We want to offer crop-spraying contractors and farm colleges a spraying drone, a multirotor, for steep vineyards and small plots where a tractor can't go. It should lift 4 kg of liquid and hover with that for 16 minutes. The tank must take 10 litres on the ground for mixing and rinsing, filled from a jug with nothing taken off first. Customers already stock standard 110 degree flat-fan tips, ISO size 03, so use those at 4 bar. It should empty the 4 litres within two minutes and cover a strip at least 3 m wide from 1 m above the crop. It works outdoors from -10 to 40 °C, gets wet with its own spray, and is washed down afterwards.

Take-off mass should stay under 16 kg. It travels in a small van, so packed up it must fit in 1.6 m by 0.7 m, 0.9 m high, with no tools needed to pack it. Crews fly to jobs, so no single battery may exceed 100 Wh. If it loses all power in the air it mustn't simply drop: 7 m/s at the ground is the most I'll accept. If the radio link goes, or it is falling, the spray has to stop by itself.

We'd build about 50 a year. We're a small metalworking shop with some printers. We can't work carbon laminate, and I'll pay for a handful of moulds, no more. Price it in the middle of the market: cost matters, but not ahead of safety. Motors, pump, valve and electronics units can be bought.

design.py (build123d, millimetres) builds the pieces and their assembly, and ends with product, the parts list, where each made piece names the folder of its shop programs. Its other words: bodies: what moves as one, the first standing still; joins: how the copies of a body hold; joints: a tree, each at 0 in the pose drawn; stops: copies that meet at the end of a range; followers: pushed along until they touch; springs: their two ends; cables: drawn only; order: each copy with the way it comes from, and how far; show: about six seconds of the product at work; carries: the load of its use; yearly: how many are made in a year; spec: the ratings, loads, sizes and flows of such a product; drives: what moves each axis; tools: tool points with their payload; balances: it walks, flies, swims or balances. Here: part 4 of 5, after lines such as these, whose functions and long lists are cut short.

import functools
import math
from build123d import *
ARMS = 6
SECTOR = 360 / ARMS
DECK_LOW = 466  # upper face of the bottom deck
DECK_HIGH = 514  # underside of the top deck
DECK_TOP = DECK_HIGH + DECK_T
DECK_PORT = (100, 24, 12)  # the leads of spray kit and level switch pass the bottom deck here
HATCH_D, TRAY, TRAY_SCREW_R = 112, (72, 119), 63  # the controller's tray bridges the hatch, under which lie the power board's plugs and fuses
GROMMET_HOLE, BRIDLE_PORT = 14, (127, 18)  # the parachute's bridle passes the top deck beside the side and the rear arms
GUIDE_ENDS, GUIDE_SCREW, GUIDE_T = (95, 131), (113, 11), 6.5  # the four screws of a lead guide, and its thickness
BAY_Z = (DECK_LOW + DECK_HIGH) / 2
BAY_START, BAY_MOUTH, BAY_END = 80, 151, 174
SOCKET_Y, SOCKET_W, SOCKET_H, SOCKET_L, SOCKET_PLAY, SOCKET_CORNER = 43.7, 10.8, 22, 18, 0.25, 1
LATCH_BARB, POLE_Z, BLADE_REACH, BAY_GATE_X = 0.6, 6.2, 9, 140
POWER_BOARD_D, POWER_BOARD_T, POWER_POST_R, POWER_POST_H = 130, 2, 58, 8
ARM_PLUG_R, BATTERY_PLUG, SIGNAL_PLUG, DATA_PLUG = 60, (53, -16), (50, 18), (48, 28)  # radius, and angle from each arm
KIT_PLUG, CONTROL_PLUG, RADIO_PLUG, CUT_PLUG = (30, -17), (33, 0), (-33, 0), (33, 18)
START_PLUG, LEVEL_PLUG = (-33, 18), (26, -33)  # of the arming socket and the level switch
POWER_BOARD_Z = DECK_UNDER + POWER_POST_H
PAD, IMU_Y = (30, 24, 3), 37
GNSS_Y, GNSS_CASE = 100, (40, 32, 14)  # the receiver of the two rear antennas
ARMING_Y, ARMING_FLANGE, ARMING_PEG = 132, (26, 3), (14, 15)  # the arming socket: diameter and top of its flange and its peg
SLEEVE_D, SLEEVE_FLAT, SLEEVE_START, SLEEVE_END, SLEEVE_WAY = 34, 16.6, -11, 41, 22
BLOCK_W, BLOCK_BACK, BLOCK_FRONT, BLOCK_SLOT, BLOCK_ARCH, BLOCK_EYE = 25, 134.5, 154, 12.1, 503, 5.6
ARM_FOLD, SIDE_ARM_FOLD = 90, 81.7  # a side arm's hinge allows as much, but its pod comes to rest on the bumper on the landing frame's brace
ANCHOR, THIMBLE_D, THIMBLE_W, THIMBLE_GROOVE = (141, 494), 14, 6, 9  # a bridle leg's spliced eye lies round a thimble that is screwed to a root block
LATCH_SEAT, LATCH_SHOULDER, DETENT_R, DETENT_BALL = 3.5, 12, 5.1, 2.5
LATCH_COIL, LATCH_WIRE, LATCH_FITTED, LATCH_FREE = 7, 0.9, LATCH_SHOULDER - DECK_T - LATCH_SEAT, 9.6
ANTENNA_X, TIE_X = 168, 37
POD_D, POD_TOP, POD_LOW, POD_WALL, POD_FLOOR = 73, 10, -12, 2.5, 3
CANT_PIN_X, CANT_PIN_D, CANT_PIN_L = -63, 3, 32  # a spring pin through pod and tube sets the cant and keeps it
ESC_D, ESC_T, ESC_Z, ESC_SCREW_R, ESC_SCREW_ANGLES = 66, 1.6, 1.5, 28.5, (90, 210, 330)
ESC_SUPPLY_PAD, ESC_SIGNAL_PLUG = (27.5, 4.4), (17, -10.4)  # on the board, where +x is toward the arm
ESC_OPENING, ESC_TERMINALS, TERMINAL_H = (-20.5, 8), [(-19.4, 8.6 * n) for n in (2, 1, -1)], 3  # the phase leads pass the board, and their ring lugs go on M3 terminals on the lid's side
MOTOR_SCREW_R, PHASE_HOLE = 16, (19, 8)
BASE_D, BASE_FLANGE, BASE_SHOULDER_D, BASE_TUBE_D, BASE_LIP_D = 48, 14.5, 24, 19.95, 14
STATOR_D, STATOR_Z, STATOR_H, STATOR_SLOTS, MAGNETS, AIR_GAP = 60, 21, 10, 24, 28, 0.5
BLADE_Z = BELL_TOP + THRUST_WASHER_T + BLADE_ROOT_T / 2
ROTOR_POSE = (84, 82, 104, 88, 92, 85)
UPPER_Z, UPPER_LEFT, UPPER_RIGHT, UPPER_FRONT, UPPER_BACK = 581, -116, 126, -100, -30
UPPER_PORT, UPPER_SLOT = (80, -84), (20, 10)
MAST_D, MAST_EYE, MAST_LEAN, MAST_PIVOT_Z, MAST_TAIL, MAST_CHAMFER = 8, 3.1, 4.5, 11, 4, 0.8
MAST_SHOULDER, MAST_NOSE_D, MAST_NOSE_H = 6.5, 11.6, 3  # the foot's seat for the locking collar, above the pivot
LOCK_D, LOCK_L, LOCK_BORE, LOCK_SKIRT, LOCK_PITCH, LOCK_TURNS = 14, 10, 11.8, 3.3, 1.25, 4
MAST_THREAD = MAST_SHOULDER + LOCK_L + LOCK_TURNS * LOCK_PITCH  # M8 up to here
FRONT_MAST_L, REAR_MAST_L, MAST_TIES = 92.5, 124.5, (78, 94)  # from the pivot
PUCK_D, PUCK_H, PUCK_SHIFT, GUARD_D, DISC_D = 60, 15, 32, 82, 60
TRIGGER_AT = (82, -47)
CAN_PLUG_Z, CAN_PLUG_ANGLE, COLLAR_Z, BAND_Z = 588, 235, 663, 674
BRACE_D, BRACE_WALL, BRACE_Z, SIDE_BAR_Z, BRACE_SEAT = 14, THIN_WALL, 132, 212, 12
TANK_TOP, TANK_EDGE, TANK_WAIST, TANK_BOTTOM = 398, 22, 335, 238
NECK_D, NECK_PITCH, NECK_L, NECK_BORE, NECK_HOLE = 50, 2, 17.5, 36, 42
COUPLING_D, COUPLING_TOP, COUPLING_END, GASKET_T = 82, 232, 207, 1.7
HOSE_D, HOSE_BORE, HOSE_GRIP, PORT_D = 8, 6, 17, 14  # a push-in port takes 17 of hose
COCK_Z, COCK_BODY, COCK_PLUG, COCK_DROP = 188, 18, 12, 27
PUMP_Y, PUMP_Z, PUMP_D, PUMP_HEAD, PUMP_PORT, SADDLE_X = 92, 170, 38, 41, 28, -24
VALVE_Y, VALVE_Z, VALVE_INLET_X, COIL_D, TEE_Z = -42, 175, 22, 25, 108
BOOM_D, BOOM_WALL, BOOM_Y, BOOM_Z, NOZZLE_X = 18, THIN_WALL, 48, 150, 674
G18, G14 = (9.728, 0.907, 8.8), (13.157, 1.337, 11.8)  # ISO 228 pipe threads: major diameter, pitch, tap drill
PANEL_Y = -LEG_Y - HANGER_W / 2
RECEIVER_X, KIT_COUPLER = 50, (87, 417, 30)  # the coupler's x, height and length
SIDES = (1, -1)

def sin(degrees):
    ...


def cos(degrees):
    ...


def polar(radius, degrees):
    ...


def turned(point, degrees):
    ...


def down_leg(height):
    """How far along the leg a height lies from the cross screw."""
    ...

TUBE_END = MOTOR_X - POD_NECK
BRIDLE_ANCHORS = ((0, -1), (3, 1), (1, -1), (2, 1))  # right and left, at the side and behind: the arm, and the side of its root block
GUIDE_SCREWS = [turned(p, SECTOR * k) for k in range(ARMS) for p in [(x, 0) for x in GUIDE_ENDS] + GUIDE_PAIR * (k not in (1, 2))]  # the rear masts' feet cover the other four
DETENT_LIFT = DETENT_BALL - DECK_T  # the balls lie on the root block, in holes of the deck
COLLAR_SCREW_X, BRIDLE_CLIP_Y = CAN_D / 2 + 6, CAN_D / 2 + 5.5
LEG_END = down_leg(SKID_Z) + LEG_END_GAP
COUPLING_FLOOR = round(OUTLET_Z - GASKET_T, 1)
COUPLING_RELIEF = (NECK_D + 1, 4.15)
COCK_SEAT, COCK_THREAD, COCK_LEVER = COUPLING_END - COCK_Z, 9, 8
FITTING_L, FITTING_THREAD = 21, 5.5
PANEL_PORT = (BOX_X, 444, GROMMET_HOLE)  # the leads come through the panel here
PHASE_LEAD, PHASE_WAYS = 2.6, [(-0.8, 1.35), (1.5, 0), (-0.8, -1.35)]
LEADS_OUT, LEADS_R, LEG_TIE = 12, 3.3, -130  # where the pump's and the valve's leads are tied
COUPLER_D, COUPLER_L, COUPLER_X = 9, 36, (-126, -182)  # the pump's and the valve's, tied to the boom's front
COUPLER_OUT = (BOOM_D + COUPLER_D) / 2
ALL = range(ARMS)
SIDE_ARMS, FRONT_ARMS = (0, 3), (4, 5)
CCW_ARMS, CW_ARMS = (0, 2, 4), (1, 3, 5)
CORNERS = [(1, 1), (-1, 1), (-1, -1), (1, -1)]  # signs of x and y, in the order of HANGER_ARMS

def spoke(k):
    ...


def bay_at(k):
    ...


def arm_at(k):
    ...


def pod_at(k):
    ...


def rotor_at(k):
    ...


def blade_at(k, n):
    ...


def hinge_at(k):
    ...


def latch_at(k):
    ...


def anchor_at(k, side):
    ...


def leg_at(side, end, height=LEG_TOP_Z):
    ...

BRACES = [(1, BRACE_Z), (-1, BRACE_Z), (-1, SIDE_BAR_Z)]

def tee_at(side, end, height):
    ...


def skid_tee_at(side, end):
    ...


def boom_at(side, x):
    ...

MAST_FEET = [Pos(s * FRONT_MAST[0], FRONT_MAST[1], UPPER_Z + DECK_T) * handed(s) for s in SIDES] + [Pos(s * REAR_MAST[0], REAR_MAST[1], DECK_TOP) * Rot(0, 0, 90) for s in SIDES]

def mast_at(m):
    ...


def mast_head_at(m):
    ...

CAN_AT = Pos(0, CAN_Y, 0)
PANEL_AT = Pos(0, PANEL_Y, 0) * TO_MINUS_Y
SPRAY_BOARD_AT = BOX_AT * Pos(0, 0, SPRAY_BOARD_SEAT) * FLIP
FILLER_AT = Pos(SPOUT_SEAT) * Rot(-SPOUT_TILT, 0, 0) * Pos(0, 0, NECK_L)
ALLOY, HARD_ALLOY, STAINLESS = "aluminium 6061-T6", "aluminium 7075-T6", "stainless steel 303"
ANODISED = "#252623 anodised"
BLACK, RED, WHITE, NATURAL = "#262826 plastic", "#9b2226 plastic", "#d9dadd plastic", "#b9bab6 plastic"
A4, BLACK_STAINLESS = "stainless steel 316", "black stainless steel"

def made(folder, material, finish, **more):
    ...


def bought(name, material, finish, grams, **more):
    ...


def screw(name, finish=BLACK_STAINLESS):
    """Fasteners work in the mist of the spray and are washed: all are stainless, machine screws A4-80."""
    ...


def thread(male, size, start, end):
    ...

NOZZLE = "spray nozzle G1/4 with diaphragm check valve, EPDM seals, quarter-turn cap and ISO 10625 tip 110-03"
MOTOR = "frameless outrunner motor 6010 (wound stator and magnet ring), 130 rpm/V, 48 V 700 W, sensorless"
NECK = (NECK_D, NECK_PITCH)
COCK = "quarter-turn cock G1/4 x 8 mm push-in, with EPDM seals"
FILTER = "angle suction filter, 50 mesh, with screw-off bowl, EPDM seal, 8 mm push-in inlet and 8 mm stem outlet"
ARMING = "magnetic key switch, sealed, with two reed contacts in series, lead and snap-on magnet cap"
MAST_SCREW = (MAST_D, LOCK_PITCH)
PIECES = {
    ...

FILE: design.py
    "Power board": made("power_board", "FR4", "black"),
    "Damping pad": made("damping_pad", "foam", "dark grey plastic"),
    "Top cover": made("top_cover", "ASA", BLACK),
    "Arm latch": made("arm_latch", "ASA", "#b3231f plastic"),
    "Latch spring": made("latch_spring", "stainless steel 304", "stainless steel"),
    "Root sleeve": made("root_sleeve", ALLOY, ANODISED),
    "Arm tube CCW": made("arm_tube_ccw", ALLOY, ANODISED),
    "Arm tube CW": made("arm_tube_cw", ALLOY, ANODISED),
    "Antenna clip": made("antenna_clip", "ASA", BLACK),
    "Black pod": made("pod", "PA6-GF30", BLACK),
    "Red pod": made("pod", "PA6-GF30", RED),
    "Black pod lid": made("pod_lid", "ASA", BLACK),
    "Red pod lid": made("pod_lid", "ASA", RED),
    "Lamp window": made("lamp_window", "PETG", "#c9c9c0 plastic"),
    "Speed controller": made("speed_controller", "FR4", "black"),
    "Motor base": made("motor_base", ALLOY, ANODISED),
    "Bearing spacer": made("bearing_spacer", ALLOY, "aluminium"),
    "Motor shaft": made("motor_shaft", STAINLESS, "stainless steel"),
    "Motor bell": made("motor_bell", ALLOY, ANODISED),
    "Hub plate": made("hub_plate", HARD_ALLOY, ANODISED),
    "Blade bush": made("blade_bush", STAINLESS, "stainless steel"),
    "Propeller blade CCW": made("blade_ccw", "PA6-GF30", BLACK),
    "Propeller blade CW": made("blade_cw", "PA6-GF30", BLACK),
    "Right strut": made("right_strut", "ASA", BLACK),
    "Left strut": made("left_strut", "ASA", BLACK),
    "Upper deck": made("upper_deck", ALLOY, ANODISED),
    "Mast foot": made("mast_foot", "ASA", BLACK),
    "Rear mast foot": made("rear_mast_foot", "ASA", BLACK),
    "Front mast": made("front_mast", ALLOY, ANODISED, threads=[thread(True, MAST_SCREW, (0, 0, -MAST_TAIL), (0, 0, MAST_THREAD))]),
    "Rear mast": made("rear_mast", ALLOY, ANODISED, threads=[thread(True, MAST_SCREW, (0, 0, -MAST_TAIL), (0, 0, MAST_THREAD))]),
    "Mast collar": made("mast_collar", ALLOY, ANODISED, threads=[thread(False, MAST_SCREW, (0, 0, LOCK_SKIRT), (0, 0, LOCK_L))]),
    "Puck mount": made("puck_mount", "ASA", BLACK),
    "Antenna disc": made("antenna_disc", "ASA", BLACK),
    "Canister socket": made("canister_socket", "ASA", BLACK),
    "Canister": made("canister", ALLOY, ANODISED),
    "Ejector piston": made("piston", "acetal (POM)", BLACK),
    "Hood seal": made("hood_seal", "foam", "dark grey plastic"),
    "Canister cap": made("canister_cap", "ASA", BLACK),
    "Bridle collar": made("bridle_collar", "ASA", BLACK),
    "Hanger": made("hanger", ALLOY, ANODISED),
    "Cross tube": made("cross_tube", ALLOY, ANODISED),
    "Hanger sleeve": made("hanger_sleeve", ALLOY, "aluminium"),
    "Leg bracket": made("leg_bracket", ALLOY, ANODISED),
    "Leg": made("leg", ALLOY, ANODISED),
    "Brace tee": made("brace_tee", "ASA", BLACK),
    "Brace": made("brace", ALLOY, ANODISED),
    "Skid tee": made("skid_tee", "ASA", BLACK),
    "Skid": made("skid", HARD_ALLOY, ANODISED),
    "Foot": made("foot", "ASA", WHITE),
    "Tank": made("tank", "HDPE", NATURAL),
    "Tank neck": made("tank_neck", "HDPE", NATURAL, threads=[thread(True, NECK, (0, 0, 0), (0, 0, NECK_L))]),
    "Tank mount": made("tank_mount", "HDPE", NATURAL),
    "Tank clip": made("tank_clip", "ASA", BLACK),
    "Outlet coupling": made("outlet_coupling", "acetal (POM)", "#c4c6c6 plastic", threads=[thread(False, NECK, (0, 0, COUPLING_TOP), (0, 0, COUPLING_FLOOR + COUPLING_RELIEF[1])),
                                                                                           thread(False, G14, (0, 0, COUPLING_END), (0, 0, COUPLING_FLOOR))]),
    "Pump saddle": made("pump_saddle", "ASA", BLACK),
    "Boom yoke": made("boom_yoke", ALLOY, ANODISED),
    "Boom half": made("boom_half", ALLOY, ANODISED),
    "Boom clamp": made("boom_clamp", "ASA", BLACK),
    "Boom cap": made("boom_cap", "ASA", BLACK),
    "Boom elbow": made("boom_elbow", "PVC", BLACK),
    "Front panel": made("front_panel", ALLOY, ANODISED),
    "Control box": made("control_box", "ASA", "#c8ccd2 plastic"),
    "Spray board": made("spray_board", "FR4", "green"),

    "Battery": bought("lithium flight battery pack TB47S in a hard case, 22.2 V 4.5 Ah 99.9 Wh, with power switch, protection board, thermistor and data contact", "PC", "#343c45 plastic", 595),
    "Battery socket": bought("blade socket for flight battery, 40 A, with leads, XT60 plug and data plug", "PA6-GF30", BLACK, 13),
    "Radio unit": bought("radio air unit 2.4 GHz, 18 V 7 W", ALLOY, "dark grey paint", 70),
    "Flight controller": bought("flight controller with inertial sensors, barometer and a relay output, 18 V 5 W", ALLOY, "aluminium", 66),
    "Inertial unit": bought("inertial measuring unit, CAN, 5 V 0.5 W", ALLOY, "aluminium", 40),
    "Stub antenna": bought("stub antenna 2.4 GHz", "PC", "#2f3740 plastic", 14),
    "Cable tie": bought("cable tie 4 x 150", "PA6", WHITE, 1, flexible=True),
    "Motor stator": bought(MOTOR, "electrical steel M270-35A", "copper", 112),
    "Motor magnet ring": bought(MOTOR, "steel DC01", "steel", 43),
    "Satellite puck": bought("GNSS antenna with compass, CAN, 5 V 0.5 W", "ASA", "#b4b8ba plastic", 45),
    "Patch antenna": bought("active GNSS patch antenna 30 x 30, fed through its coaxial lead", "ASA", BLACK, 12),
    "Satellite receiver": bought("RTK GNSS receiver for two antennas, sealed, CAN, 5 V 1.2 W", "ASA", "#23242e plastic", 30),
    "Parachute trigger": bought("parachute trigger with its own cell and receiver", "ASA", "#c2ccd6 plastic", 55),
    "Ejector": bought("gas generator parachute ejector for a 60 mm tube, electric release", ALLOY, "aluminium", 85),
    "Ejector plug": bought("coaxial coupler, SMA size, on an adhesive foot", "brass C360", "brass", 5),
    "Canopy": bought("parachute canopy 3.6 m2, for 18 kg at 6 m/s, pressure-packed, with lines and a sleeved aramid bridle of four equal legs", "fabric", "orange plastic", 290),
    "Band clamp": bought("worm-drive band clamp 50-70 x 6", "stainless steel 304", "stainless steel", 11),
    "Skid insert": bought("threaded tube insert M4, 7 x 10, knurled", "stainless steel 304", "stainless steel", 2, threads=[thread(False, (4, 0.7), (0, 0, 0), (0, 0, 10))]),
    "Filler cap": bought("vented tank cap M50 x 2", "PP", BLACK, 13, threads=[thread(False, NECK, (0, 0, -13), (0, 0, 0))]),
    "Cock body": bought(COCK, "PP", "#272c30 plastic", 12, threads=[thread(True, G14, (0, 0, COCK_SEAT), (0, 0, COCK_SEAT + COCK_THREAD))]),
    "Cock plug": bought(COCK, "PP", "#272c30 plastic", 3),
    "Arm bumper": bought("foam sleeve for landing gear, 14 x 32 x 40", "foam", BLACK, 3),
    "Arming socket": bought(ARMING, "PA6", BLACK, 5),
    "Arming plug": bought(ARMING, "PA6", "#b3231f plastic", 7),
    "Level switch": bought("vertical float switch with push-in head and lead, opens when its float is lifted, 71.5 from the roof to the switching level", "PP", "#272c30 plastic", 12),
    "Switch grommet": bought("grommet for a 24 mm hole in a 3 mm wall", "rubber EPDM", "black rubber", 1.2),
    "Outlet gasket": bought("flat gasket 48 x 34 x 2", "rubber EPDM", "black rubber", 2),
    "Filter head": bought(FILTER, "PP", "#272c30 plastic", 17),
    "Filter bowl": bought(FILTER, "PP", "#272c30 plastic", 9),
    "Filter screen": bought(FILTER, A4, "stainless steel", 4),
    "Bridle thimble": bought("round thimble 14 x 6 for 3 mm cord, 5.5 bore", A4, "stainless steel", 4),
    "Bridle fairlead": bought("through-deck bush for a 14 mm hole, 6 bore, with flared mouths", "PA6", BLACK, 1.2),
    "Edge trim": bought("edge trim for 1.5 mm sheet, 234 long", "rubber EPDM", "black rubber", 3),
    "Lead coupler": bought("two-pole plug and socket, 5 A, keyed and sealed, mated", "PA6", BLACK, 4),
    "Screw cap": bought("push-in cover cap for a 6 mm hole", "PP", "#c8ccd2 plastic", 0.03),
    "Pump": bought("diaphragm pump 12 V 40 W, 2.8 L/min at 4.2 bar, with bypass valve set to 5 bar, pressure switch, 8 mm push-in ports and suppression capacitors", "PP", "#272c30 plastic", 330),
    "Solenoid valve": bought("solenoid valve 12 V 4 W, normally shut, 8 mm push-in ports", "PP", "#272c30 plastic", 75),
    "Hose tee": bought("push-in tee 8 mm", "acetal (POM)", "#272c34 plastic", 13),
    "Hose fitting": bought("round push-in fitting G1/8 x 8 mm, with inside hexagon and EPDM face seal", "acetal (POM)", BLACK, 4, threads=[thread(True, G18, (0, 0, 0), (0, 0, -FITTING_THREAD))]),
    "Inlet hose": bought("polyurethane hose 8 x 6, 142 long", "TPU", BLACK, 4, tube=HOSE_D),
    "Valve hose": bought("polyurethane hose 8 x 6, 124 long", "TPU", BLACK, 3, tube=HOSE_D),
    "Outlet hose": bought("polyurethane hose 8 x 6, 52 long", "TPU", BLACK, 1, tube=HOSE_D),
    "Right hose": bought("polyurethane hose 8 x 6, 761 long", "TPU", "#a9a9a2 plastic", 20, tube=HOSE_D),
    "Left hose": bought("polyurethane hose 8 x 6, 761 long", "TPU", "#a9a9a2 plastic", 20, tube=HOSE_D),
    "Nozzle holder": bought(NOZZLE, "PP", "#26262e plastic", 32, threads=[thread(True, G14, (0, 0, 0), (0, 0, 9))]),
    "Nozzle cap": bought(NOZZLE, "acetal (POM)", "#0f7a48 plastic", 8),
    "Spray tip": bought(NOZZLE, "acetal (POM)", "#0f7a48 plastic", 2),
    "Grommet": bought("grommet for a 14 mm hole", "rubber EPDM", "black rubber", 0.5),
    "Port grommet": bought("oblong grommet for a 24 x 12 slot", "rubber EPDM", "black rubber", 0.5),
    "Antenna grommet": bought("oblong grommet for a 20 x 10 slot", "rubber EPDM", "black rubber", 0.4),
    **dict.fromkeys(("Lead tie", "Coupler tie"), bought("cable tie 4 x 150", "PA6", BLACK, 1, flexible=True)),
    "Mast tie": bought("cable tie 2.5 x 100", "PA6", BLACK, 0.2, flexible=True),
    "Spray receiver": bought("radio receiver 868 MHz with wire antenna, 5 V 0.3 W", "ASA", "#23242e plastic", 15),
    "Kit coupler": bought("two-pole plug and socket XT30, 15 A, mated, in a sleeve", "PA6", "#b5a67c plastic", 5),
    "Pivot wave washer": bought("wave spring washer 6.2 x 12 x 0.4, 165 N/mm", "stainless spring steel 301", "stainless steel", 0.2, flexible=True),
    "Hinge disc springs": bought("two nested disc springs DIN 2093 A 10, 10 x 5.2 x 0.5, 650 N when 0.19 lower than free", "stainless spring steel 301", "stainless steel", 0.5),
    "Hinge friction washer": bought("fibre friction washer 5.2 x 10 x 0.5", "phenolic laminate", "#5a2f24 plastic", 0.04),
    "Motor grommet": bought("sealing grommet for three leads and an 8 mm hole", "silicone", "black rubber", 0.3),
    "Strain relief": bought("cable clamp grommet for a 22 mm bore, split", "rubber EPDM", "black rubber", 2),
    "Catch pin": bought("spring pin ISO 8752 4 x 12", "stainless steel 420", "stainless steel", 0.7),
    "Cant pin": bought("spring pin ISO 8752 3 x 32", "stainless steel 420", "stainless steel", 1.1),
    "Fold stop pin": bought("half-length grooved pin ISO 8745 5 x 24", STAINLESS, "stainless steel", 3.7),
    **dict.fromkeys(("Top dowel", "Bottom dowel"), bought("spring pin ISO 8752 3 x 8", "stainless steel 420", "stainless steel", 0.3)),
    "Hinge pivot": bought("shoulder screw 5 x 25, M4", "stainless steel 304", BLACK_STAINLESS, 6, threads=[thread(True, (4, 0.7), (0, 0, -BLOCK_W), (0, 0, -BLOCK_W - 8))]),
    "Latch pivot": bought("shoulder screw 4 x 12, M3, with nylon patch", "stainless steel 304", BLACK_STAINLESS, 2.4, threads=[thread(True, (3, 0.5), (0, 0, -LATCH_SHOULDER), (0, 0, -LATCH_SHOULDER - 7))]),

    # A machine screw that has neither a lock nut nor liquid thread lock is ordered with a nylon locking patch, DIN 267-28.
    "Bearing outer ring": {"bought": "BEARING 688"},
    "Bearing inner ring": {"bought": "BEARING 688"},
    "Shaft clip": {"bought": "DIN6799 6", "finish": "stainless steel"},
    "Board standoff": screw("STANDOFF M3x8", "stainless steel"),
    **dict.fromkeys(("Clinch nut", "Panel nut"), screw("CLINCH M3", "stainless steel")),
    "Piston O-ring": {"bought": "ORING 54x2.5", "material": "rubber EPDM"},
    "Thimble screw with thread lock": screw("ISO7380 M5x12"),
    "Box screw": screw("ISO4762 M3x30", "stainless steel"),
    "Friction washer": {"bought": "NYLON M6"},
    "Hinge washer": screw("ISO7089 M4"),
    "Tank washer": screw("ISO7089 M5", "stainless steel"),
    "Tank insert": {"bought": "INSERT M5x8"},
    "Detent ball": {"bought": "BALL 2.5", "finish": "stainless steel"},
    **dict.fromkeys(("Motor washer", "Mast washer"), screw("ISO7089 M3")),
    "Leg bolt": screw("ISO4762 M4x30", "stainless steel"),
    **dict.fromkeys(("Hinge nut", "Hanger nut", "Leg nut"), screw("ISO10511 M4")),
    **dict.fromkeys(("Pod clamp nut", "Mast nut"), screw("ISO10511 M3")),
    **dict.fromkeys(("Top block screw with thread lock", "Bottom block screw with thread lock"), screw("ISO4762 M3x8")),
    **dict.fromkeys(("Top bay screw", "Bottom bay screw", "Spray board screw"), screw("TAPPING 2.2x6.5")),
    **dict.fromkeys(("Pivot screw", "Foot screw"), screw("ISO4762 M4x14")),
    **dict.fromkeys(("Power board screw", "Cover screw", "Motor screw"), screw("ISO7380 M3x8")),
    **dict.fromkeys(("Strut screw", "Canister screw"), screw("TAPPING 2.9x9.5")),
    **dict.fromkeys(("Front foot screw", "Rear foot screw", "Collar screw", "Socket pinch screw", "Tee screw", "Skid tee screw", "Saddle pinch screw", "Boom clamp screw"), screw("TAPPING 2.9x13")),
    "Pod clamp screw": screw("ISO4762 M3x14"),
    "Saddle screw": screw("ISO4762 M3x16"),
    "Tank screw": screw("ISO4762 M5x14", "stainless steel"),
    "Tray screw": screw("ISO7380 M3x6"),
    "Guide screw": screw("TAPPING 2.9x6.5"),
    "Mast screw": screw("ISO4762 M3x20"),
    "Hub screw with thread lock": screw("ISO4762 M4x10"),
    "Hanger bolt": screw("ISO4762 M4x35"),
    **dict.fromkeys(("Sleeve screw", "Elbow screw"), screw("ISO7380 M2.5x4")),
    "Lid screw": screw("TAPPING 2.2x13"),
}

X, Y, Z = (1, 0, 0), (0, 1, 0), (0, 0, 1)
MINUS_X, MINUS_Y, MINUS_Z = (-1, 0, 0), (0, -1, 0), (0, 0, -1)
WORLD = Location()


def point(place, *local):
    return [round(v, 3) for v in (place * Pos(*local)).position]


def way(place, local):
    return [round(v, 5) for v in (place * Pos(*local)).position - place.position]


def one(piece, n):
    return f"{piece}-{n + 1}"


def some(piece, k, each):
    """The copies that belong to the k-th arm, bay or mast."""
    return [one(piece, k * each + n) for n in range(each)]


def every(piece, count):
    return some(piece, 0, count)


def pod_of(k, part=""):
    return one("Red pod" + part, FRONT_ARMS.index(k)) if k in FRONT_ARMS else one("Black pod" + part, k)


def tube_of(k):
    return one("Arm tube CCW" if k in CCW_ARMS else "Arm tube CW", k // 2)


def blade_of(k, n):
    return one("Propeller blade CCW" if k in CCW_ARMS else "Propeller blade CW", k // 2 * 2 + n)


def mast_parts(m):
    return [one(piece, m % 2) for piece in (("Front mast", "Puck mount", "Satellite puck") if m < 2 else ("Rear mast", "Antenna disc", "Patch antenna"))]


def mast_ties(m):
    return some("Mast tie", m - 2, len(MAST_TIES)) if m >= 2 else []


ARM, ROTOR, LATCH = ([f"{name} {k + 1}" for k in ALL] for name in ("arm", "rotor", "latch"))
BLADE = [[f"blade {k + 1}{letter}" for letter in "ab"] for k in ALL]
MAST, LOCK = ([f"{name} {m + 1}" for m in range(len(MAST_FEET))] for name in ("mast", "mast lock"))
ON_ARM = {"Root sleeve": 1, "Catch pin": 1, "Cant pin": 1, "Sleeve screw": 4, "Lamp window": 1, "Pod clamp screw": 2, "Pod clamp nut": 2, "Speed controller": 1, "Lid screw": 3,
          "Motor base": 1, "Motor washer": 4, "Motor screw": 4, "Motor stator": 1, "Bearing outer ring": 2, "Bearing spacer": 1, "Motor grommet": 1, "Strain relief": 1}
ON_ROTOR = {"Motor bell": 1, "Motor magnet ring": 1, "Motor shaft": 1, "Shaft clip": 1, "Bearing inner ring": 2, "Hub plate": 1, "Hub screw with thread lock": 1, "Blade bush": 2, "Friction washer": 2,
            "Pivot wave washer": 2, "Pivot screw": 2}
BLADE_FOLD = (-102.3, 129)  # of an anticlockwise blade: from the bell to the hub plate

BODIES, JOINTS, STOPS, JOINS, SPRINGS, FOLLOWERS = {"frame": ["Bottom deck-1"]}, [], [], [], [], []


def stowed(k):
    """Both blades laid back along the arm; on a side arm they are turned clear of the boom."""
    return {ROTOR[k]: 90 - ROTOR_POSE[k] + {0: 16, 3: -16}.get(k, 0), BLADE[k][0]: 90, BLADE[k][1]: -90}


for k in ALL:
    extras = [one(piece, SIDE_ARMS.index(k)) for piece in ("Antenna clip", "Stub antenna", "Cable tie")] if k in SIDE_ARMS else []
    BODIES[ARM[k]] = [copy for piece, each in ON_ARM.items() for copy in some(piece, k, each)] + [tube_of(k), pod_of(k), pod_of(k, " lid")] + extras
    BODIES[ROTOR[k]] = [copy for piece, each in ON_ROTOR.items() for copy in some(piece, k, each)]
    BODIES[LATCH[k]] = [one("Arm latch", k)]
    fold = SIDE_ARM_FOLD if extras else ARM_FOLD
    JOINTS += [
        {"name": LATCH[k], "type": "turn-slide", "on": "frame", "moves": LATCH[k], "at": point(latch_at(k), 0, 0, 2), "axis": Z, "range": {"turn": [0, 90], "slide": [0, DETENT_LIFT]},
         "holds_by": [one("Detent ball", 2 * k), one("Arm latch", k)]},
        {"name": ARM[k], "type": "hinge", "on": "frame", "moves": ARM[k], "at": point(hinge_at(k), 0, 0, 0), "axis": way(spoke(k), Y), "range": [0, fold], "after": {LATCH[k] + ".turn": 90, **stowed(k)},
         "holds_by": [one("Arm latch", k), one("Catch pin", k)]},
        {"name": ROTOR[k], "type": "hinge", "on": ARM[k], "moves": ROTOR[k], "at": point(pod_at(k), 0, 0, BLADE_Z), "axis": way(pod_at(k), Z)},
    ]
    STOPS += [
        {"joint": LATCH[k] + ".turn", "at": 0, "between": [one("Arm latch", k), one("Catch pin", k)]},
        {"joint": LATCH[k] + ".turn", "at": 90, "between": [one("Arm latch", k), one("Top block screw with thread lock", 2 * k)]},
        {"joint": ARM[k], "at": 0, "between": [one("Root sleeve", k), one("Root block", k)]},
        {"joint": ARM[k], "at": fold, "between": [pod_of(k), one("Arm bumper", SIDE_ARMS.index(k))] if extras else [one("Root sleeve", k), one("Fold stop pin", k)]},
    ]
    SPRINGS.append({"copy": one("Latch spring", k), "from": [LATCH[k], point(latch_at(k), 0, 0, LATCH_SEAT)], "to": ["frame", point(latch_at(k), 0, 0, LATCH_SEAT + LATCH_FITTED)]})
    FOLLOWERS.append({"joint": LATCH[k] + ".slide", "between": [one("Arm latch", k), one("Detent ball", 2 * k)], "toward": -1})
    hand = 1 if k in CCW_ARMS else -1
    for n in (0, 1):
        BODIES[BLADE[k][n]] = [blade_of(k, n)]
        JOINTS.append({"name": BLADE[k][n], "type": "hinge", "on": ROTOR[k], "moves": BLADE[k][n], "at": point(blade_at(k, n), 0, 0, BLADE_Z), "axis": way(pod_at(k), Z),
                       "range": sorted(hand * a for a in BLADE_FOLD), "holds_by": [one("Pivot wave washer", 2 * k + n), blade_of(k, n)]})
        STOPS += [{"joint": BLADE[k][n], "at": hand * a, "between": [blade_of(k, n), one(piece, k)]} for a, piece in zip(BLADE_FOLD, ("Motor bell", "Hub plate"))]
        JOINS += [[one("Bearing outer ring", 2 * k + n), one("Motor base", k), "press"], [one("Bearing inner ring", 2 * k + n), one("Motor shaft", k), "glue"],
                  [one("Bottom dowel", 2 * k + n), one("Root block", k), "press"]]
    JOINS += [[one(a, k), one(b, k), how] for a, b, how in (
        ("Catch pin", "Root sleeve", "press"), ("Fold stop pin", "Root block", "press"), ("Top dowel", "Root block", "press"), ("Motor stator", "Motor base", "glue"), ("Motor magnet ring", "Motor bell", "glue"),
        ("Motor shaft", "Motor bell", "press"), ("Motor grommet", "Motor base", "press"), ("Strain relief", "Root sleeve", "press"),
        ("Battery socket", "Battery bay", "glue"), ("Battery", "Battery bay", "snap"))]
    JOINS += [[tube_of(k), one("Root sleeve", k), "glue"], [pod_of(k), tube_of(k), "clamp"], [one("Cant pin", k), tube_of(k), "press"],
              [one("Lamp window", k), pod_of(k), "glue"], [one("Board standoff", k), "Bottom deck-1", "press"]]
    if extras:
        JOINS += [[extras[0], tube_of(k), "glue"], [extras[1], extras[0], "glue"], [extras[2], one("Root sleeve", k), "tie"]]

for m, name in enumerate(MAST):
    (rod, head, antenna), collar, foot_m, ties = mast_parts(m), one("Mast collar", m), one("Mast foot" if m < 2 else "Rear mast foot", m % 2), mast_ties(m)
    BODIES[name], BODIES[LOCK[m]] = [rod, head, antenna, *ties], [collar]
    JOINTS += [
        {"name": name, "type": "hinge", "on": "frame", "moves": name, "at": point(mast_at(m), 0, 0, 0), "axis": way(mast_at(m), Y), "range": [0, 90], "after": {LOCK[m]: 360 * LOCK_TURNS}, "holds_by": [collar, foot_m]},
        {"name": LOCK[m], "type": "screw", "on": name, "moves": LOCK[m], "at": point(mast_at(m), 0, 0, MAST_SHOULDER + LOCK_L / 2), "axis": way(mast_at(m), Z), "pitch": LOCK_PITCH, "range": [0, 360 * LOCK_TURNS]},
    ]
    STOPS += [*({"joint": name, "at": a, "between": [rod, foot_m]} for a in (0, 90)), {"joint": LOCK[m], "at": 0, "between": [collar, foot_m]}]
    JOINS += [[head, rod, "glue"], [antenna, head, "glue"], *([tie, rod, "tie"] for tie in ties)]

BODIES["cock"] = ["Cock plug-1"]
JOINTS.append({"name": "cock", "type": "hinge", "on": "frame", "moves": "cock", "at": [0, 0, COCK_Z], "axis": X, "range": [0, 90], "holds_by": ["Cock body-1", "Cock plug-1"]})
STOPS += [{"joint": "cock", "at": a, "between": ["Cock plug-1", "Cock body-1"]} for a in (0, 90)]

for c, (s, t) in enumerate(CORNERS):
    JOINS += [[one("Leg bracket", c), one("Cross tube", SIDES.index(t)), "glue"], [one("Skid tee", c), one("Leg", c), "clamp"], [one("Tank insert", c), one("Tank mount", c), "press"],
              [one("Skid tee", c), one("Skid", SIDES.index(s)), "glue"], [one("Skid insert", c), one("Skid", SIDES.index(s)), "press"],
              [one("Hanger sleeve", c), one("Cross tube", c // 2), "glue"], [one("Tank clip", c), one("Cross tube", c // 2), "glue"], [one("Tank mount", c), "Tank-1", "weld"], [one("Damping pad", c), "Controller tray-1", "glue"],
              [one("Bridle fairlead", c), "Top deck-1", "glue"], [one("Panel nut", c), "Front panel-1", "press"], [one("Screw cap", c), "Control box-1", "press"]]
for b, (s, _) in enumerate(BRACES):
    for n, t in enumerate(SIDES):
        JOINS += [[one("Brace tee", 2 * b + n), one("Brace", b), "glue"], [one("Brace tee", 2 * b + n), one("Leg", CORNERS.index((s, t))), "clamp"]]
for n, hose in enumerate(("Right hose-1", "Left hose-1")):
    JOINS += [[one("Boom half", n), "Boom yoke-1", "glue"], [one("Coupler tie", n), "Boom half-2", "tie"], [one("Coupler tie", n), one("Lead coupler", n), "tie"], [one("Boom clamp", n), one("Brace", n), "glue"],
              [one("Boom cap", n), one("Boom half", n), "clamp"], [one("Arm bumper", n), one("Brace", n), "glue"], [hose, "Hose tee-1", "press"], [hose, one("Hose fitting", n), "press"],
              ["Flight controller-1", one("Damping pad", n), "glue"], [one("Inertial unit", n), one("Damping pad", n + 2), "glue"]]
JOINS += [[nut, "Top deck-1", "press"] for nut in every("Clinch nut", 6)] + [[neck, "Tank-1", "weld"] for neck in every("Tank neck", 2)] + [
    ["Radio unit-1", "Controller tray-1", "glue"], ["Parachute trigger-1", "Upper deck-1", "glue"], ["Spray receiver-1", "Front panel-1", "glue"], ["Kit coupler-1", "Front panel-1", "glue"],
    ["Grommet-1", "Front panel-1", "snap"], ["Port grommet-1", "Bottom deck-1", "snap"], ["Satellite receiver-1", "Top deck-1", "glue"],
    ["Arming socket-1", "Top deck-1", "glue"], ["Arming plug-1", "Arming socket-1", "snap"], ["Switch grommet-1", "Tank-1", "snap"], ["Level switch-1", "Switch grommet-1", "press"], ["Edge trim-1", "Upper deck-1", "glue"],
    *([grommet, "Upper deck-1", "snap"] for grommet in every("Antenna grommet", 2)), ["Lead tie-1", "Leg-3", "tie"], ["Hood seal-1", "Canister cap-1", "glue"], ["Filter head-1", "Pump-1", "press"],
    ["Canister socket-1", "Canister-1", "clamp"], ["Ejector-1", "Canister-1", "glue"], ["Ejector plug-1", "Canister-1", "glue"], ["Canister cap-1", "Canister-1", "snap"],
    ["Bridle collar-1", "Canister-1", "clamp"], ["Band clamp-1", "Canister-1", "clamp"], ["Pump saddle-1", "Pump-1", "clamp"],
    ["Pump saddle-1", "Solenoid valve-1", "clamp"], ["Valve hose-1", "Pump-1", "press"], ["Valve hose-1", "Solenoid valve-1", "press"],
    ["Inlet hose-1", "Cock body-1", "press"], ["Inlet hose-1", "Filter head-1", "press"], ["Outlet hose-1", "Solenoid valve-1", "press"], ["Outlet hose-1", "Hose tee-1", "press"]]


# ---------------------------------------------------------------- order of assembly
def put(copies, direction=None, travel=30, place=WORLD):
    step = {"put": [copies] if isinstance(copies, str) else copies}
    return step if direction is None else {**step, "from": way(place, direction), "travel": travel}


def group(name, *steps):
    return {"group": name, "steps": list(steps)}


def arm_steps(k):
    pod, arm, own = pod_at(k), arm_at(k), lambda piece: one(piece, k)
    bearing = lambda n: [one("Bearing outer ring", 2 * k + n), one("Bearing inner ring", 2 * k + n)]
    side = SIDE_ARMS.index(k) if k in SIDE_ARMS else None
    antenna = [] if side is None else [put(one("Antenna clip", side), X, 210, arm), put(one("Stub antenna", side), MINUS_Z, 20, arm), {**put(one("Cable tie", side)), "in_place": "tied"}]
    anchor = [put(one(piece, n), Z, 20, anchor_at(k, s)) for n, (j, s) in enumerate(BRIDLE_ANCHORS) if j == k for piece in ("Bridle thimble", "Thimble screw with thread lock")]
    return [
        group(f"block {k + 1}", put(own("Root block")), put(own("Fold stop pin"), MINUS_Y, 30, arm), *anchor),
        group(f"bell {k + 1}", put(own("Motor bell")), put(own("Motor magnet ring"), MINUS_Z, 30, pod), put(own("Motor shaft"), MINUS_Z, 40, pod)),
        group(f"motor {k + 1}", put(own("Motor base")), put(bearing(1), MINUS_Z, 30, pod), put(own("Bearing spacer"), MINUS_Z, 25, pod), put(bearing(0), MINUS_Z, 15, pod),
              put(own("Motor grommet"), Z, 15, pod), put(own("Motor stator"), Z, 25, pod), put(f"@bell {k + 1}", Z, 40, pod), put(own("Shaft clip"), MINUS_X, 35, rotor_at(k))),
        group(f"pod {k + 1}", put(pod_of(k)), put(own("Lamp window"), X, 15, pod), put(f"@motor {k + 1}", Z, 30, pod),
              put(some("Motor washer", k, 4), MINUS_Z, 25, pod), put(some("Motor screw", k, 4), MINUS_Z, 30, pod), put(own("Speed controller"), MINUS_Z, 25, pod), put(pod_of(k, " lid"), MINUS_Z, 25, pod), put(some("Lid screw", k, 3), MINUS_Z, 25, pod)),
        group(ARM[k], put(own("Root sleeve")), put(own("Catch pin"), Z, 15, arm), put(own("Strain relief"), MINUS_X, 10, arm), put(tube_of(k), X, 50, arm),
              put(some("Sleeve screw", 2 * k, 2), Y, 15, arm), put(some("Sleeve screw", 2 * k + 1, 2), MINUS_Y, 15, arm),
              *antenna, put(f"@pod {k + 1}", X, 45, arm), put(own("Cant pin"), Y, 40, pod), put(some("Pod clamp screw", k, 2), MINUS_Y, 30, pod), put(some("Pod clamp nut", k, 2), Y, 20, pod),
              put(one("Hinge friction washer", 2 * k), Y, 10, arm), put(one("Hinge friction washer", 2 * k + 1), MINUS_Y, 10, arm), put(f"@block {k + 1}", MINUS_X, 35, arm),
              put(own("Hinge disc springs"), MINUS_Y, 10, arm), put(own("Hinge pivot"), MINUS_Y, 40, arm), put(own("Hinge washer"), Y, 15, arm), put(own("Hinge nut"), Y, 15, arm)),
        group(f"bay {k + 1}", put(own("Battery bay")), put(own("Battery socket"), X, 25, bay_at(k))),
    ]


def propeller_steps(k):
    pod = pod_at(k)
    return [put(some("Blade bush", k, 2), Z, 20, pod), put(some("Friction washer", k, 2), Z, 20, pod), put([blade_of(k, 0), blade_of(k, 1)], Z, 30, pod), put(some("Pivot wave washer", k, 2), Z, 20, pod),
            put(one("Hub plate", k), Z, 20, pod), put(some("Pivot screw", k, 2) + [one("Hub screw with thread lock", k)], Z, 25, pod)]


def mast_steps(m):
    rod, head, antenna = mast_parts(m)
    tied = [{**put(mast_ties(m)), "in_place": "tied"}] if mast_ties(m) else []
    return [group(MAST[m], put(rod), put(one("Mast collar", m), MINUS_Z, 25, mast_at(m)), put(head, Z, 20, mast_at(m)), put(antenna, Z, 20), *tied), put("@" + MAST[m], Z, 25, mast_at(m)),
            put(one("Mast washer", 2 * m + 1), MINUS_Y, 8, mast_at(m)), put(one("Mast screw", m), MINUS_Y, 22, mast_at(m)), put(one("Mast washer", 2 * m), Y, 8, mast_at(m)), put(one("Mast nut", m), Y, 12, mast_at(m))]


def corner_steps(c):
    s, t = CORNERS[c]
    return [put(one("Leg", c), MINUS_Z, 45, leg_at(s, t)), put(one("Leg bolt", c), (0, t, 0), 40), put(one("Leg nut", c), (0, -t, 0), 15)]


def brace_steps(b):
    s, z = BRACES[b]
    clamp = [put(one("Arm bumper", b), Y, 140), put(one("Boom clamp", b), Y, 90)] if z == BRACE_Z else []
    return [group(f"brace {b + 1}", put(one("Brace", b)), *clamp, put(one("Brace tee", 2 * b), Y, 30), put(one("Brace tee", 2 * b + 1), MINUS_Y, 30)),
            put(f"@brace {b + 1}", MINUS_Z, down_leg(z) - LEG_END + 30, leg_at(s, 0)), *(put(one("Tee screw", 2 * b + n), MINUS_X, 20, tee_at(s, t, z)) for n, t in enumerate(SIDES))]


def side_steps(n):
    s, steps = SIDES[n], []
    for t in SIDES:
        c, out = CORNERS.index((s, t)), (0, t, 0)
        steps += [put(one("Skid tee", c), out, 200), put(one("Skid insert", c), out, 20), put(one("Foot", c), out, 30), put(one("Foot screw", c), out, 25)]
    return [group(f"skid {n + 1}", put(one("Skid", n)), *steps), put(f"@skid {n + 1}", MINUS_Z, 55, leg_at(s, 0)),
            *(put(one("Skid tee screw", CORNERS.index((s, t))), MINUS_X, 20, skid_tee_at(s, t)) for t in SIDES)]


def boom_steps(n):
    """The elbow takes its hose fitting with it."""
    s, place = SIDES[n], boom_at(SIDES[n], NOZZLE_X)
    return [put(one("Boom half", n), (s, 0, 0), 230), put(one("Boom cap", n), Z, 15), put(some("Boom clamp screw", n, 2), Z, 20),
            group(f"elbow {n + 1}", put(one("Boom elbow", n)), put(one("Hose fitting", n), MINUS_X, 30, place)), put(f"@elbow {n + 1}", X, 30, place),
            put(one("Elbow screw", 2 * n), Y, 15, place), put(one("Elbow screw", 2 * n + 1), MINUS_Y, 15, place), put([one(piece, n) for piece in ("Nozzle holder", "Nozzle cap", "Spray tip")], MINUS_Z, 25)]


def cross_steps(n):
    brackets = [one("Leg bracket", CORNERS.index((s, SIDES[n]))) for s in SIDES]
    return group(f"cross beam {n + 1}", put(one("Cross tube", n)), put(one("Tank clip", 2 * n), X, 40), put(one("Tank clip", 2 * n + 1), MINUS_X, 40),
                 put(some("Hanger sleeve", n, 2), Y, 25), put(brackets[0], X, 30), put(brackets[1], MINUS_X, 30))


ORDER = [
    *(step for k in ALL for step in arm_steps(k)),
    group("top deck", put("Top deck-1"), put(every("Clinch nut", 6), MINUS_Z, 10), put(every("Bridle fairlead", 4), MINUS_Z, 10), put(every("Lead guide", ARMS), MINUS_Z), put(every("Guide screw", len(GUIDE_SCREWS)), Z, 15),
          put(["Right strut-1", "Left strut-1", "Canister socket-1"], Z),
          put(every("Strut screw", 4) + every("Canister screw", 3), MINUS_Z, 20)),
    group("piston", put("Ejector piston-1"), put("Piston O-ring-1", Z, 15)), group("canister cap", put("Canister cap-1"), put("Hood seal-1", MINUS_Z, 30)),
    group("canister", put("Canister-1"), put("@piston", MINUS_Z, 55), put("Ejector-1", MINUS_Z, 45), put("Ejector plug-1", (*polar(1, CAN_PLUG_ANGLE), 0), 20), put("Canopy-1", Z, 245),
          put("Bridle collar-1", Z, 130), put("Collar screw-1", MINUS_Y, 20), put("Band clamp-1", Z, 120), put("@canister cap", Z, 30)),
    group("tank", put("Tank-1"), put("Tank neck-1", MINUS_Z, 10), put("Tank neck-2", Z, 10, FILLER_AT), put(every("Tank mount", 4), Z, 10), put(every("Tank insert", 4), Z, 15), put("Filler cap-1", Z, 25, FILLER_AT),
          put("Switch grommet-1", Z, 10), put("Level switch-1", Z, 95),
          put("Outlet gasket-1", MINUS_Z, 25), put("Outlet coupling-1", MINUS_Z, 25), put(["Cock body-1", "Cock plug-1"], MINUS_Z, 15)),
    group("pump", put("Boom yoke-1"), put("Pump saddle-1", Z), put(every("Saddle screw", 2), Z, 20), put(["Pump-1", "Solenoid valve-1"], X, 60),
          put("Saddle pinch screw-1", Y, 20), put("Saddle pinch screw-2", Z, 20), put("Outlet hose-1", MINUS_Z, 25), put("Hose tee-1", MINUS_Z, 25),
          put(["Filter head-1", "Filter bowl-1", "Filter screen-1"], MINUS_Z, 25), {**put("Valve hose-1"), "in_place": "threaded"}),
    group("controller tray", put("Controller tray-1"), put("Radio unit-1", MINUS_Z), put(every("Damping pad", 4), Z), put(["Flight controller-1", *every("Inertial unit", 2)], Z)),
    cross_steps(0), cross_steps(1),

    group("spray kit", put("@tank"), put("@cross beam 1", Z, 40), put("@cross beam 2", Z, 40), put(every("Tank washer", 4), Z, 30), put(every("Tank screw", 4), Z, 40), *(step for c in range(4) for step in corner_steps(c)),
          *(step for b in (2, 1, 0) for step in brace_steps(b)), *side_steps(0), *side_steps(1), put("@pump", MINUS_Z, 45), *boom_steps(0), *boom_steps(1),
          {**put(["Inlet hose-1", "Right hose-1", "Left hose-1"]), "in_place": "threaded"}),
    group("control box", put("Control box-1"), put("Spray board-1", Y, 35), put(every("Spray board screw", 4), Y, 35)),
    group("front panel", put("Front panel-1"), put("Grommet-1", MINUS_Y, 10), put(every("Panel nut", 4), Y, 10), put(["Spray receiver-1", "Kit coupler-1"], MINUS_Y)),
    put("Bottom deck-1"), put("Port grommet-1", Z, 10), put(every("Board standoff", ARMS), MINUS_Z, 15), put("Power board-1", Z), put(every("Power board screw", ARMS), Z, 20),
    *(put("@" + name, Z, 60) for name in ARM), put(every("Bottom dowel", 2 * ARMS), MINUS_Z, 20), put(every("Hanger", 4), MINUS_Z), put(every("Bottom block screw with thread lock", 2 * ARMS), MINUS_Z, 60),
    *(put(f"@bay {k + 1}", Z, 70) for k in ALL), put(every("Bottom bay screw", 2 * ARMS), MINUS_Z, 20),
    put("@top deck", Z, 50), put(every("Top dowel", ARMS), Z, 20), put(every("Top block screw with thread lock", 2 * ARMS) + every("Top bay screw", 2 * ARMS), Z, 20),
    put(every("Detent ball", 2 * ARMS), Z, 10), put(every("Arm latch", ARMS), Z, 20), put(every("Latch spring", ARMS), Z, 20), put(every("Latch pivot", ARMS), Z, 30),
    put("@controller tray", Z), put(every("Tray screw", 4), Z, 30), put("Top cover-1", Z, 70), put(every("Cover screw", 2), Z, 45),
    put("Upper deck-1", Z), put("Edge trim-1", Y, 8), put(every("Antenna grommet", 2), Z, 10), put(every("Mast foot", 2) + every("Rear mast foot", 2), Z), put(every("Front foot screw", 4) + every("Rear foot screw", 4), Z, 25),
    *(step for m in range(len(MAST)) for step in mast_steps(m)), put(["Parachute trigger-1", "Satellite receiver-1", "Arming socket-1"], Z), put("@canister", Z, 80),
    {**put("Socket pinch screw-1"), "path": [[-50, 0, 0], [0, -150, 0]]},
    put("@spray kit", MINUS_Z, 60), put("@front panel", MINUS_Y, 90), put(some("Hanger bolt", 0, 2), Y, 40), put(some("Hanger bolt", 1, 2), MINUS_Y, 40),
    put(some("Hanger nut", 0, 2), MINUS_Y, 15), put(some("Hanger nut", 1, 2), Y, 15), put("@control box", MINUS_Y, 50), put(every("Box screw", 4), MINUS_Y, 40),
    put(every("Screw cap", 4), MINUS_Y, 10), put(every("Lead coupler", 2), MINUS_Y, 20), {**put(["Lead tie-1", *every("Coupler tie", 2)]), "in_place": "tied"},
    *(step for k in ALL for step in propeller_steps(k)), *(put(one("Battery", k), X, 110, bay_at(k)) for k in ALL), put("Arming plug-1", Z),
]


# ---------------------------------------------------------------- cables
def run(body, place, *points):
    return [(body, Vector(point(place, *p))) for p in points]


def cable(d, colour, *runs):
    """A lead through its points; at each it heads between its neighbours."""
    points = [p for r in runs for p in r]
    steps = [b[1] - a[1] for a, b in zip(points, points[1:])]
    ways = [steps[0], *(a.normalized() * b.length + b.normalized() * a.length for a, b in zip(steps, steps[1:])), steps[-1]]
    return {"d": d, "finish": f"{colour} rubber", "through": [[body, list(p), [round(v, 4) for v in w.normalized()]] for (body, p), w in zip(points, ways)]}


PLUG_TOP = POWER_BOARD_Z + POWER_BOARD_T + 8
POLES = ((1, "red"), (-1, "black"))
ESC_FACE = ESC_Z - 1.4  # where a lead lies on its pad
LOOP_AT, LOOP_R, HATCH_WAY = (GUIDE_SCREW[0], 488), 15, (TRAY[0] + HATCH_D) / 4


def lead_loop(dy, dr):
    """From the gap between two bays, once round under the lead guide, and into the root block's fork. Folding the arm draws 40 out of the loop's 95."""
    turn = [(LOOP_AT[0] + (LOOP_R + dr) * sin(a), dy + 4.5 - a / 40, LOOP_AT[1] - (LOOP_R + dr) * cos(a)) for a in range(0, 361, 45)]
    return [(86, dy, 481 - dr), (100, dy + 3, 475 - dr), *turn, (128, dy - 3, 478 - dr), (141, dy, 488 - dr)]


def slack_in_tube(y):
    """The leads lie in waves, so that the speed controller can be drawn 45 out of its pod to reach the motor's screws."""
    return [(50 + 15 * n, y, 8.8 * sin(90 * n) * (0.5 if n in (1, 15) else 1)) for n in range(17)]


def phase_lead(n):
    """From the stator, straight down through grommet and board, and in a loop over the board's low parts to its ring lug. The lugs and their M3 screws are left off"""
    (u, v), (x, y), r = PHASE_WAYS[n], ESC_TERMINALS[n], 8.4
    top, lug, down = PHASE_HOLE[0] + u, ESC_Z - TERMINAL_H - PHASE_LEAD / 2, PHASE_HOLE[0] + u + 0.5
    low, turn, hand = ((-6, 4, 1), (-8.7, -4, 1), (-6, -2, -1))[n]
    rise = 0 if n == 1 else 2
    dive = [(down - r + r * cos(a), v, low + r - r * sin(a)) for a in range(0, 91, 15)]
    loop = [(turn - r * sin(a), v + hand * r * (1 - cos(a)), low + rise * a / 180) for a in range(0, 181, 15)]
    return [*((top, v, z) for z in (STATOR_Z - 2.5 * (n == 1), BASE_FLANGE + 1, POD_TOP + 1, POD_TOP)), *dive, *loop, (-x, y, lug)]


def arm_cables(k):
    arm, pod, bay, spoke_k, leads = arm_at(k), pod_at(k), bay_at(k), spoke(k), []
    from_socket = lambda z: [(BAY_END - BLADE_REACH, SOCKET_Y, z), (152, SOCKET_Y, z), (138, SOCKET_Y, z)]
    for s, colour in POLES:
        x, y = turned((BATTERY_PLUG[0], 3.6 * s), SECTOR / 2 + BATTERY_PLUG[1])
        high = 10 + 1.7 * s
        leads.append(cable(2.8, colour, run("frame", bay, *from_socket(POLE_Z * s), (110, 42, high - 4), (84, 42, high), (72, 39.5, high), (x + 8, y + 13, high), (x + 1, y + 2, 2), (x, y, PLUG_TOP - BAY_Z))))
        leads.append(cable(2.8, colour, run("frame", spoke_k, (ARM_PLUG_R, 2.5 * s, PLUG_TOP), (ARM_PLUG_R + 5, 2.5 * s, PLUG_TOP + 4), (74, 2 * s, 487.5), *lead_loop(1.45 * s, 0)),
                           run(ARM[k], arm, (SLEEVE_START - 3, 1.45 * s, -0.8), (0, 1.45 * s, -0.8), (20, 1.6 * s, -0.8), *slack_in_tube(2.6 * s), (TUBE_END - 40, 3 * s, -5)),
                           run(ARM[k], pod, (CANT_PIN_X, 3 * s, -5), (-45, 3.5 * s, -2.5), (-ESC_SUPPLY_PAD[0], s * ESC_SUPPLY_PAD[1], ESC_FACE))))
    x, y = polar(DATA_PLUG[0], DATA_PLUG[1] - SECTOR / 2)
    leads.append(cable(1.6, "white", run("frame", bay, *from_socket(0), (110, 45, 3), (84, 42, 15), (71, 38, 15), (x + 8, y + 14, 14), (x + 1, y + 2, 2), (x, y, PLUG_TOP - 2 - BAY_Z))))
    plug = polar(*SIGNAL_PLUG)
    leads.append(cable(2, "grey", run("frame", spoke_k, (*plug, PLUG_TOP - 2), (plug[0] + 4, plug[1] - 1, 490), (60, 12, 494), (72, 3, 493), *lead_loop(0, -2.2)),
                       run(ARM[k], arm, (SLEEVE_START - 3, 0, 1.5), (0, 0, 1.5), (20, 0, 1.6), *slack_in_tube(0), (TUBE_END - 40, 0, -4)),
                       run(ARM[k], pod, (CANT_PIN_X, 0, -4), (-45, 0, -3.5), (-33, 0, -4.5), (-24, -3.5, -5.5), (-ESC_SIGNAL_PLUG[0], ESC_SIGNAL_PLUG[1], ESC_Z - 4.5))))
    leads += [cable(PHASE_LEAD, "black", run(ARM[k], pod, *phase_lead(n))) for n in range(3)]
    if k in SIDE_ARMS:  # the antenna's lead sags beside the root block
        leads.append(cable(2, "black", run("frame", spoke_k, (24, -26, 505), (42, -20, 506), (68, -1, 508), (84, 2, 506), (98, 10, 503), (112, 15, 496), (122, 18, 483), (133, 20, 474), (146, 20, 471), (157, 20, 478)),
                           run(ARM[k], arm, (-2, 20, -12), (20, 12, -17), (TIE_X, 9, -18), (70, 5, -16), (130, 0, -17.5), (ANTENNA_X - 14, 0, -18.5), (ANTENNA_X - 5, 0, -18.5))))
    return leads


def into_cover(s, t):
    return [(s * 24, t * 72, DECK_TOP + 3), (s * 24, t * 56, DECK_TOP + 3.5), (s * 24, t * 36, DECK_TOP + 8), (s * 24, t * 21, DECK_TOP + 11)]


def mast_cable(m):
    """Its bight beside the foot lets the mast fold."""
    s, head, mast = SIDES[m % 2], mast_head_at(m), mast_at(m)
    if m < 2:
        rim = lambda r, z: (PUCK_SHIFT + r * cos(160), r * sin(160) * s, z)
        return cable(2, "black", run(MAST[m], head, rim(PUCK_D / 2, 8), rim(34, 4), rim(34.5, -4)), run(MAST[m], mast, (-5, 5 * s, FRONT_MAST_L - 24), (-5.5, 0, 50), (-7, 0, 30)),
                     run("frame", WORLD, (s * 99, -76, UPPER_Z + 24), (s * 94, -68, UPPER_Z + 14), (s * 85, -69, UPPER_Z + 9), (s * 81, -79, UPPER_Z + 9), (s * UPPER_PORT[0], UPPER_PORT[1], UPPER_Z), (s * 80, -84, 566), (s * 68, -84, 554),
                         (s * 48, -86, 548), (s * 35, -87, 532), (s * 27, -81, 521), *into_cover(s, -1)))
    return cable(2, "black", run(MAST[m], head, (-15, 0, 5.5), (-20.5, 0, 3), (-21, 0, -5), (-9, 0, -19)), run(MAST[m], mast, *((-5.2, 0, z) for z in (*MAST_TIES[::-1], 62, 46)), (-7.5, 0, 30)),
                 run("frame", WORLD, (s * 49, 89, DECK_TOP + 39), (s * 41, 91, DECK_TOP + 24), (s * 32, GNSS_Y - 2, DECK_TOP + 10), (s * GNSS_CASE[0] / 2, GNSS_Y, DECK_TOP + 7)))


SPRAY_PLUGS = {"supply": (-22.5, 0), "pump": (23, 4.4), "valve": (23.5, -6), "receiver": (-13, -12.5)}  # on the spray board


def from_spray_board(plug, dx, dz):
    """From a plug on the spray board out through the grommet."""
    x, z = PANEL_PORT[0] + dx, PANEL_PORT[1] + dz
    start = point(SPRAY_BOARD_AT, *SPRAY_PLUGS[plug], ESC_T + 5)
    return run("frame", WORLD, start, (0.45 * start[0] + 0.55 * x, PANEL_Y - 12, 0.45 * start[2] + 0.55 * z), (x, PANEL_Y - 3, z), (x, PANEL_Y + 6, z))


def down_the_leg(gap):
    """Through a bight that lets the box come off, and along the left front leg and the brace to the boom."""
    leg = leg_at(-1, -1)
    return (run("frame", WORLD, (-16, -100 + gap, 448), (-8, -76 + gap, 440), (-22, -56 + gap, 432), (-48, -62 + gap, 430), (-72, -88 + gap, 432), (-110, -100 + gap, 426), (-150, -102 + gap, 411))
            + run("frame", leg, (12, -8 - gap, -45), *((LEADS_OUT, 1.6 - gap, LEG_TIE + 35 * n) for n in (1, 0, -1)), (17, -gap, -218), (13, -8 - gap, -262), (-2, -30 - gap, -288 + gap), (-16, -75, -298 + gap), (-21, -118, -297 + gap))
            + run("frame", WORLD, (-222, 27, 141 + gap)))


def at_coupler(n, side):
    """The last or the first stretch of a lead at the pump's or the valve's coupler."""
    return run("frame", WORLD, *((COUPLER_X[n] + side * (COUPLER_L / 2 + u), BOOM_Y - COUPLER_OUT, BOOM_Z) for u in (0, 2)[::side]))


BRIDLE_FORK, SIDE_BIGHT = (0, BRIDLE_CLIP_Y, 645), 14


def bridle_leg(k, s):
    """Aramid cord, 4.5 kN, from the sleeve and through a fairlead to a thimble on a root block. Each leg is 700 long above the deck; what is over is packed with the canopy.
    Taut, they meet over the centre of mass, and all rise behind the upper deck, so that a canopy which trails draws them away from it and clear of the rear masts"""
    side, (x, y) = math.copysign(1, cos(SECTOR * k)), BRIDLE_PORT
    if k in SIDE_ARMS:
        down = ((4.5, -70, 622), (6, -54, 598), (10, -28, 588), (26, -3, 571), (54, 10, 553), (78, SIDE_BIGHT, 528), (100, SIDE_BIGHT - 2, 521), (118, -1, 526), (126, -13, 527))
    else:
        down = ((1.5, -71, 622), (3, -54, 596), (6, -28, 587), (20, 13, 570), (30, 53, 552), (58, 74, 530), (74, 88, 528), (79, 99, 525))
    eye = [(ANCHOR[0] + u, s * (BLOCK_W + THIMBLE_W) / 2, ANCHOR[1] + v) for u, v in (polar(THIMBLE_GROOVE / 2 + 1.3, a) for a in range(200, 411, 42))]
    return cable(2.5, "black", run("frame", CAN_AT, BRIDLE_FORK), run("frame", WORLD, *((side * u, v, z) for u, v, z in down)),
                 run("frame", spoke(k), (x, s * y, DECK_TOP + 1), (x + 1.5, s * y, DECK_HIGH - 3), *eye, (x + 5, s * (y - 1), 506)))


def from_trigger(dy, x):
    """Through the upper deck's window, and under the cover."""
    return run("frame", WORLD, (TRIGGER_AT[0] - 29, -40 + dy, 600), (36, -43 + dy, 598), (x - 6, -49 + dy, 590), (x - 10, -58, 575), (x - 2, -70, 548), (x, -76, 528), (x, -70, DECK_TOP + 3.5), (x, -56, DECK_TOP + 3.5))


# Rails: 44.4 V (50.4 V full) from three series pairs of batteries, each with its own button and protection, to the power board: 45 A in loaded hover and 114 A for seconds, which is 38 A a pair;
#   18 V 2 A for the flight electronics and 18 V 5 A for the spray kit, each from its own fuse and converter on the power board. All its fuses plug in, and are reached through the hatch.
#   Through a diode the kit's converter backs up the other, and a fault in the kit stays behind that diode; 12 V and 3.3 V on each speed controller; 5 V from the flight controller and the spray board.
# Each motor: three phases, with ring lugs on the terminals of the speed controller in its pod, which has a 16 AWG pair behind a 25 A blade fuse and a signal lead from the power board; 9.5 A at the rated torque, 19 A at the peak, 20 A at its limit.
#   It starts on 2 A, so that the blades swing out before they can meet their stops. No brakes, no encoders.
# Batteries: each reports charge, cell voltages and temperature by its data lead (two cores: data, and a return from the socket's minus contact) through an optocoupler to the monitor on the power board,
#   which also measures each pack and tells the flight controller; that warns, returns and lands.
# Plugs on the power board, each kind fitting no other's header: batteries XT60, arms XT30, kit JST VH, radio JST XH, battery data JST ZH, throttles JST PH 2, cut-off PH 3, arming socket PH 4, level switch PH 5, flight controller PH 11.
# Flight controller and radio: 18 V from the power board, which hands the six throttle signals on to the arms. Radio, inertial units and the two pucks: leads to the flight controller.
# The two rear antennas: coaxial leads to the satellite receiver between their masts, which has 5 V and CAN from the flight controller.
# Pump (3.3 A) and valve (0.35 A): chopped to 12 V by the spray board, which has its own fuse, stops a stalled pump, and takes its orders from the receiver. Each lead has a coupler on the boom.
# Stopping: a stick command; or the parachute trigger, whose own lead to the power board holds all six throttle signals low whatever the flight controller does.
# The kit's outlet has a switch on the power board. It is on only while the flight controller's relay allows spraying (armed and on its route, or a rinse called for on the ground), and the trigger's lead overrides that.
#   So a disarm, an automatic return, a lost link, a dead flight controller or a parachute release takes the kit's power: the pump stops and the valve shuts, and they stay so until the spray board gets a new order.
# Starting: the power board holds all six throttle signals low until it finds the arming plug in place and the level switch closed, so a broken lead stops a start too.
#   It reads them only before a start, and not again until the flight controller has disarmed.
# Overload: at lift-off the flight controller weighs the aircraft by the batteries' power, and sets it down again if the tank is filled past its top mark.
CABLES = [lead for k in ALL for lead in arm_cables(k)] + [mast_cable(m) for m in range(len(MAST))] + [
    cable(3, "black", run("frame", WORLD, (*CONTROL_PLUG, PLUG_TOP - 2), (36, 0, 494), (HATCH_WAY, 0, 508), (HATCH_WAY + 1, 0, 518), (42, 0, 527), (32, 0, 531))),
    cable(2, "black", run("frame", WORLD, (*RADIO_PLUG, PLUG_TOP - 2), (-34, 0, 492), (-32, 0, 501), (-24, 0, 505))),
    cable(2, "grey", run("frame", WORLD, (-24, 8, 505), (-38, 8, 506), (-HATCH_WAY, 8, 516), (-42, 8, 526), (-32, 8, 530))),
    *(cable(2, "black", run("frame", WORLD, (17, s * IMU_Y, 532), (24, s * (IMU_Y - 2), 532), (28, s * 28, 531), (28, s * 21, 530))) for s in SIDES),
    cable(3, "red", from_spray_board("supply", -2, 2), run("frame", WORLD, (-22, -107, 440), (-20, -101, 424), (-16, -110, 406), (-8, -132, 406), (15, -138, 409), (55, -143, 404), (72, -148, 392), (84, -146, 391)),
          run("frame", PANEL_AT, (KIT_COUPLER[0], KIT_COUPLER[1] - KIT_COUPLER[2] / 2, 5.5))),
    cable(3, "black", run("frame", PANEL_AT, (KIT_COUPLER[0], KIT_COUPLER[1] + KIT_COUPLER[2] / 2, 5.5)), run("frame", WORLD, (91, -137, 443), (102, -131, 448), (100, -112, 451), (82, -99, 453), (60, -95, 455)),
          run("frame", spoke(5), (DECK_PORT[0], 0, DECK_LOW - 1), (93, -1, 470), (82, -3, 473), (72, -7, 481), (62, -9, 492), (50, -8, 495)), run("frame", WORLD, (KIT_PLUG[0] - 2, KIT_PLUG[1] - 5, 491), (*KIT_PLUG, PLUG_TOP))),
    cable(3, "black", from_spray_board("pump", 2, 2), down_the_leg(0), run("frame", WORLD, (-195, 33, 141), (-172, 34, 142), (-158, 34, 145)), at_coupler(0, -1)),
    cable(3, "black", at_coupler(0, 1), run("frame", WORLD, (-94, 31, 151), (-81, 29, 157), (-75, 38, 166), (-77, 58, 167), (-79, 78, 169), (-73, 89, 170), (-60, PUMP_Y, PUMP_Z))),
    cable(2.5, "black", from_spray_board("valve", 2, -2), down_the_leg(3.2), at_coupler(1, -1)),
    cable(2.5, "black", at_coupler(1, 1), run("frame", WORLD, (-149, 27, 151), (-126, 24, 152), (-100, 18, 153), (-84, -5, 160), (-76, -30, 171), (-62, VALVE_Y, VALVE_Z), (-44, VALVE_Y, VALVE_Z))),
    cable(2.5, "black", run("frame", WORLD, (12, GNSS_Y - GNSS_CASE[1] / 2, DECK_TOP + 6), (15, 79, DECK_TOP + 5), *into_cover(1, 1)[1:])),
    cable(2, "white", run("frame", WORLD, (-ARMING_FLANGE[0] / 2, ARMING_Y, DECK_TOP + 1.5), (-22, 127, DECK_TOP + 1.5), (-27, 115, DECK_TOP + 1.5), (-27, 98, DECK_TOP + 1.5), (-25, 84, DECK_TOP + 2), *into_cover(-1, 1)[:2],
                          (-31, 43, 521), (-42, 30, 519), (-46, 20, 511), (-42, 18, 500), (-35, 18, 492), (*START_PLUG, PLUG_TOP - 2))),
    cable(2, "white", run("frame", spoke(5), (0, 0, TANK_TOP + 5), (3, 0, 413), (22, 0, 427), (58, 1, 435), (88, 2.5, 441), (100, 4, 452), (97, 3.3, DECK_LOW - 1), (90, 3.5, 470), (83, 3.5, 473), (74, 6, 479),
                          (64, 8, 485), (54, 8, 489), (45, 6.5, 487)), run("frame", WORLD, (*LEVEL_PLUG, PLUG_TOP - 2))),  # from the level switch
    cable(2, "black", from_spray_board("receiver", -2, -2), run("frame", WORLD, (-17, -110, 438), (-10, -104, 424), (-4, -112, 407), (10, -130, 404), (40, -135, 409), (56, -139, 420), (58, -139, 433))),
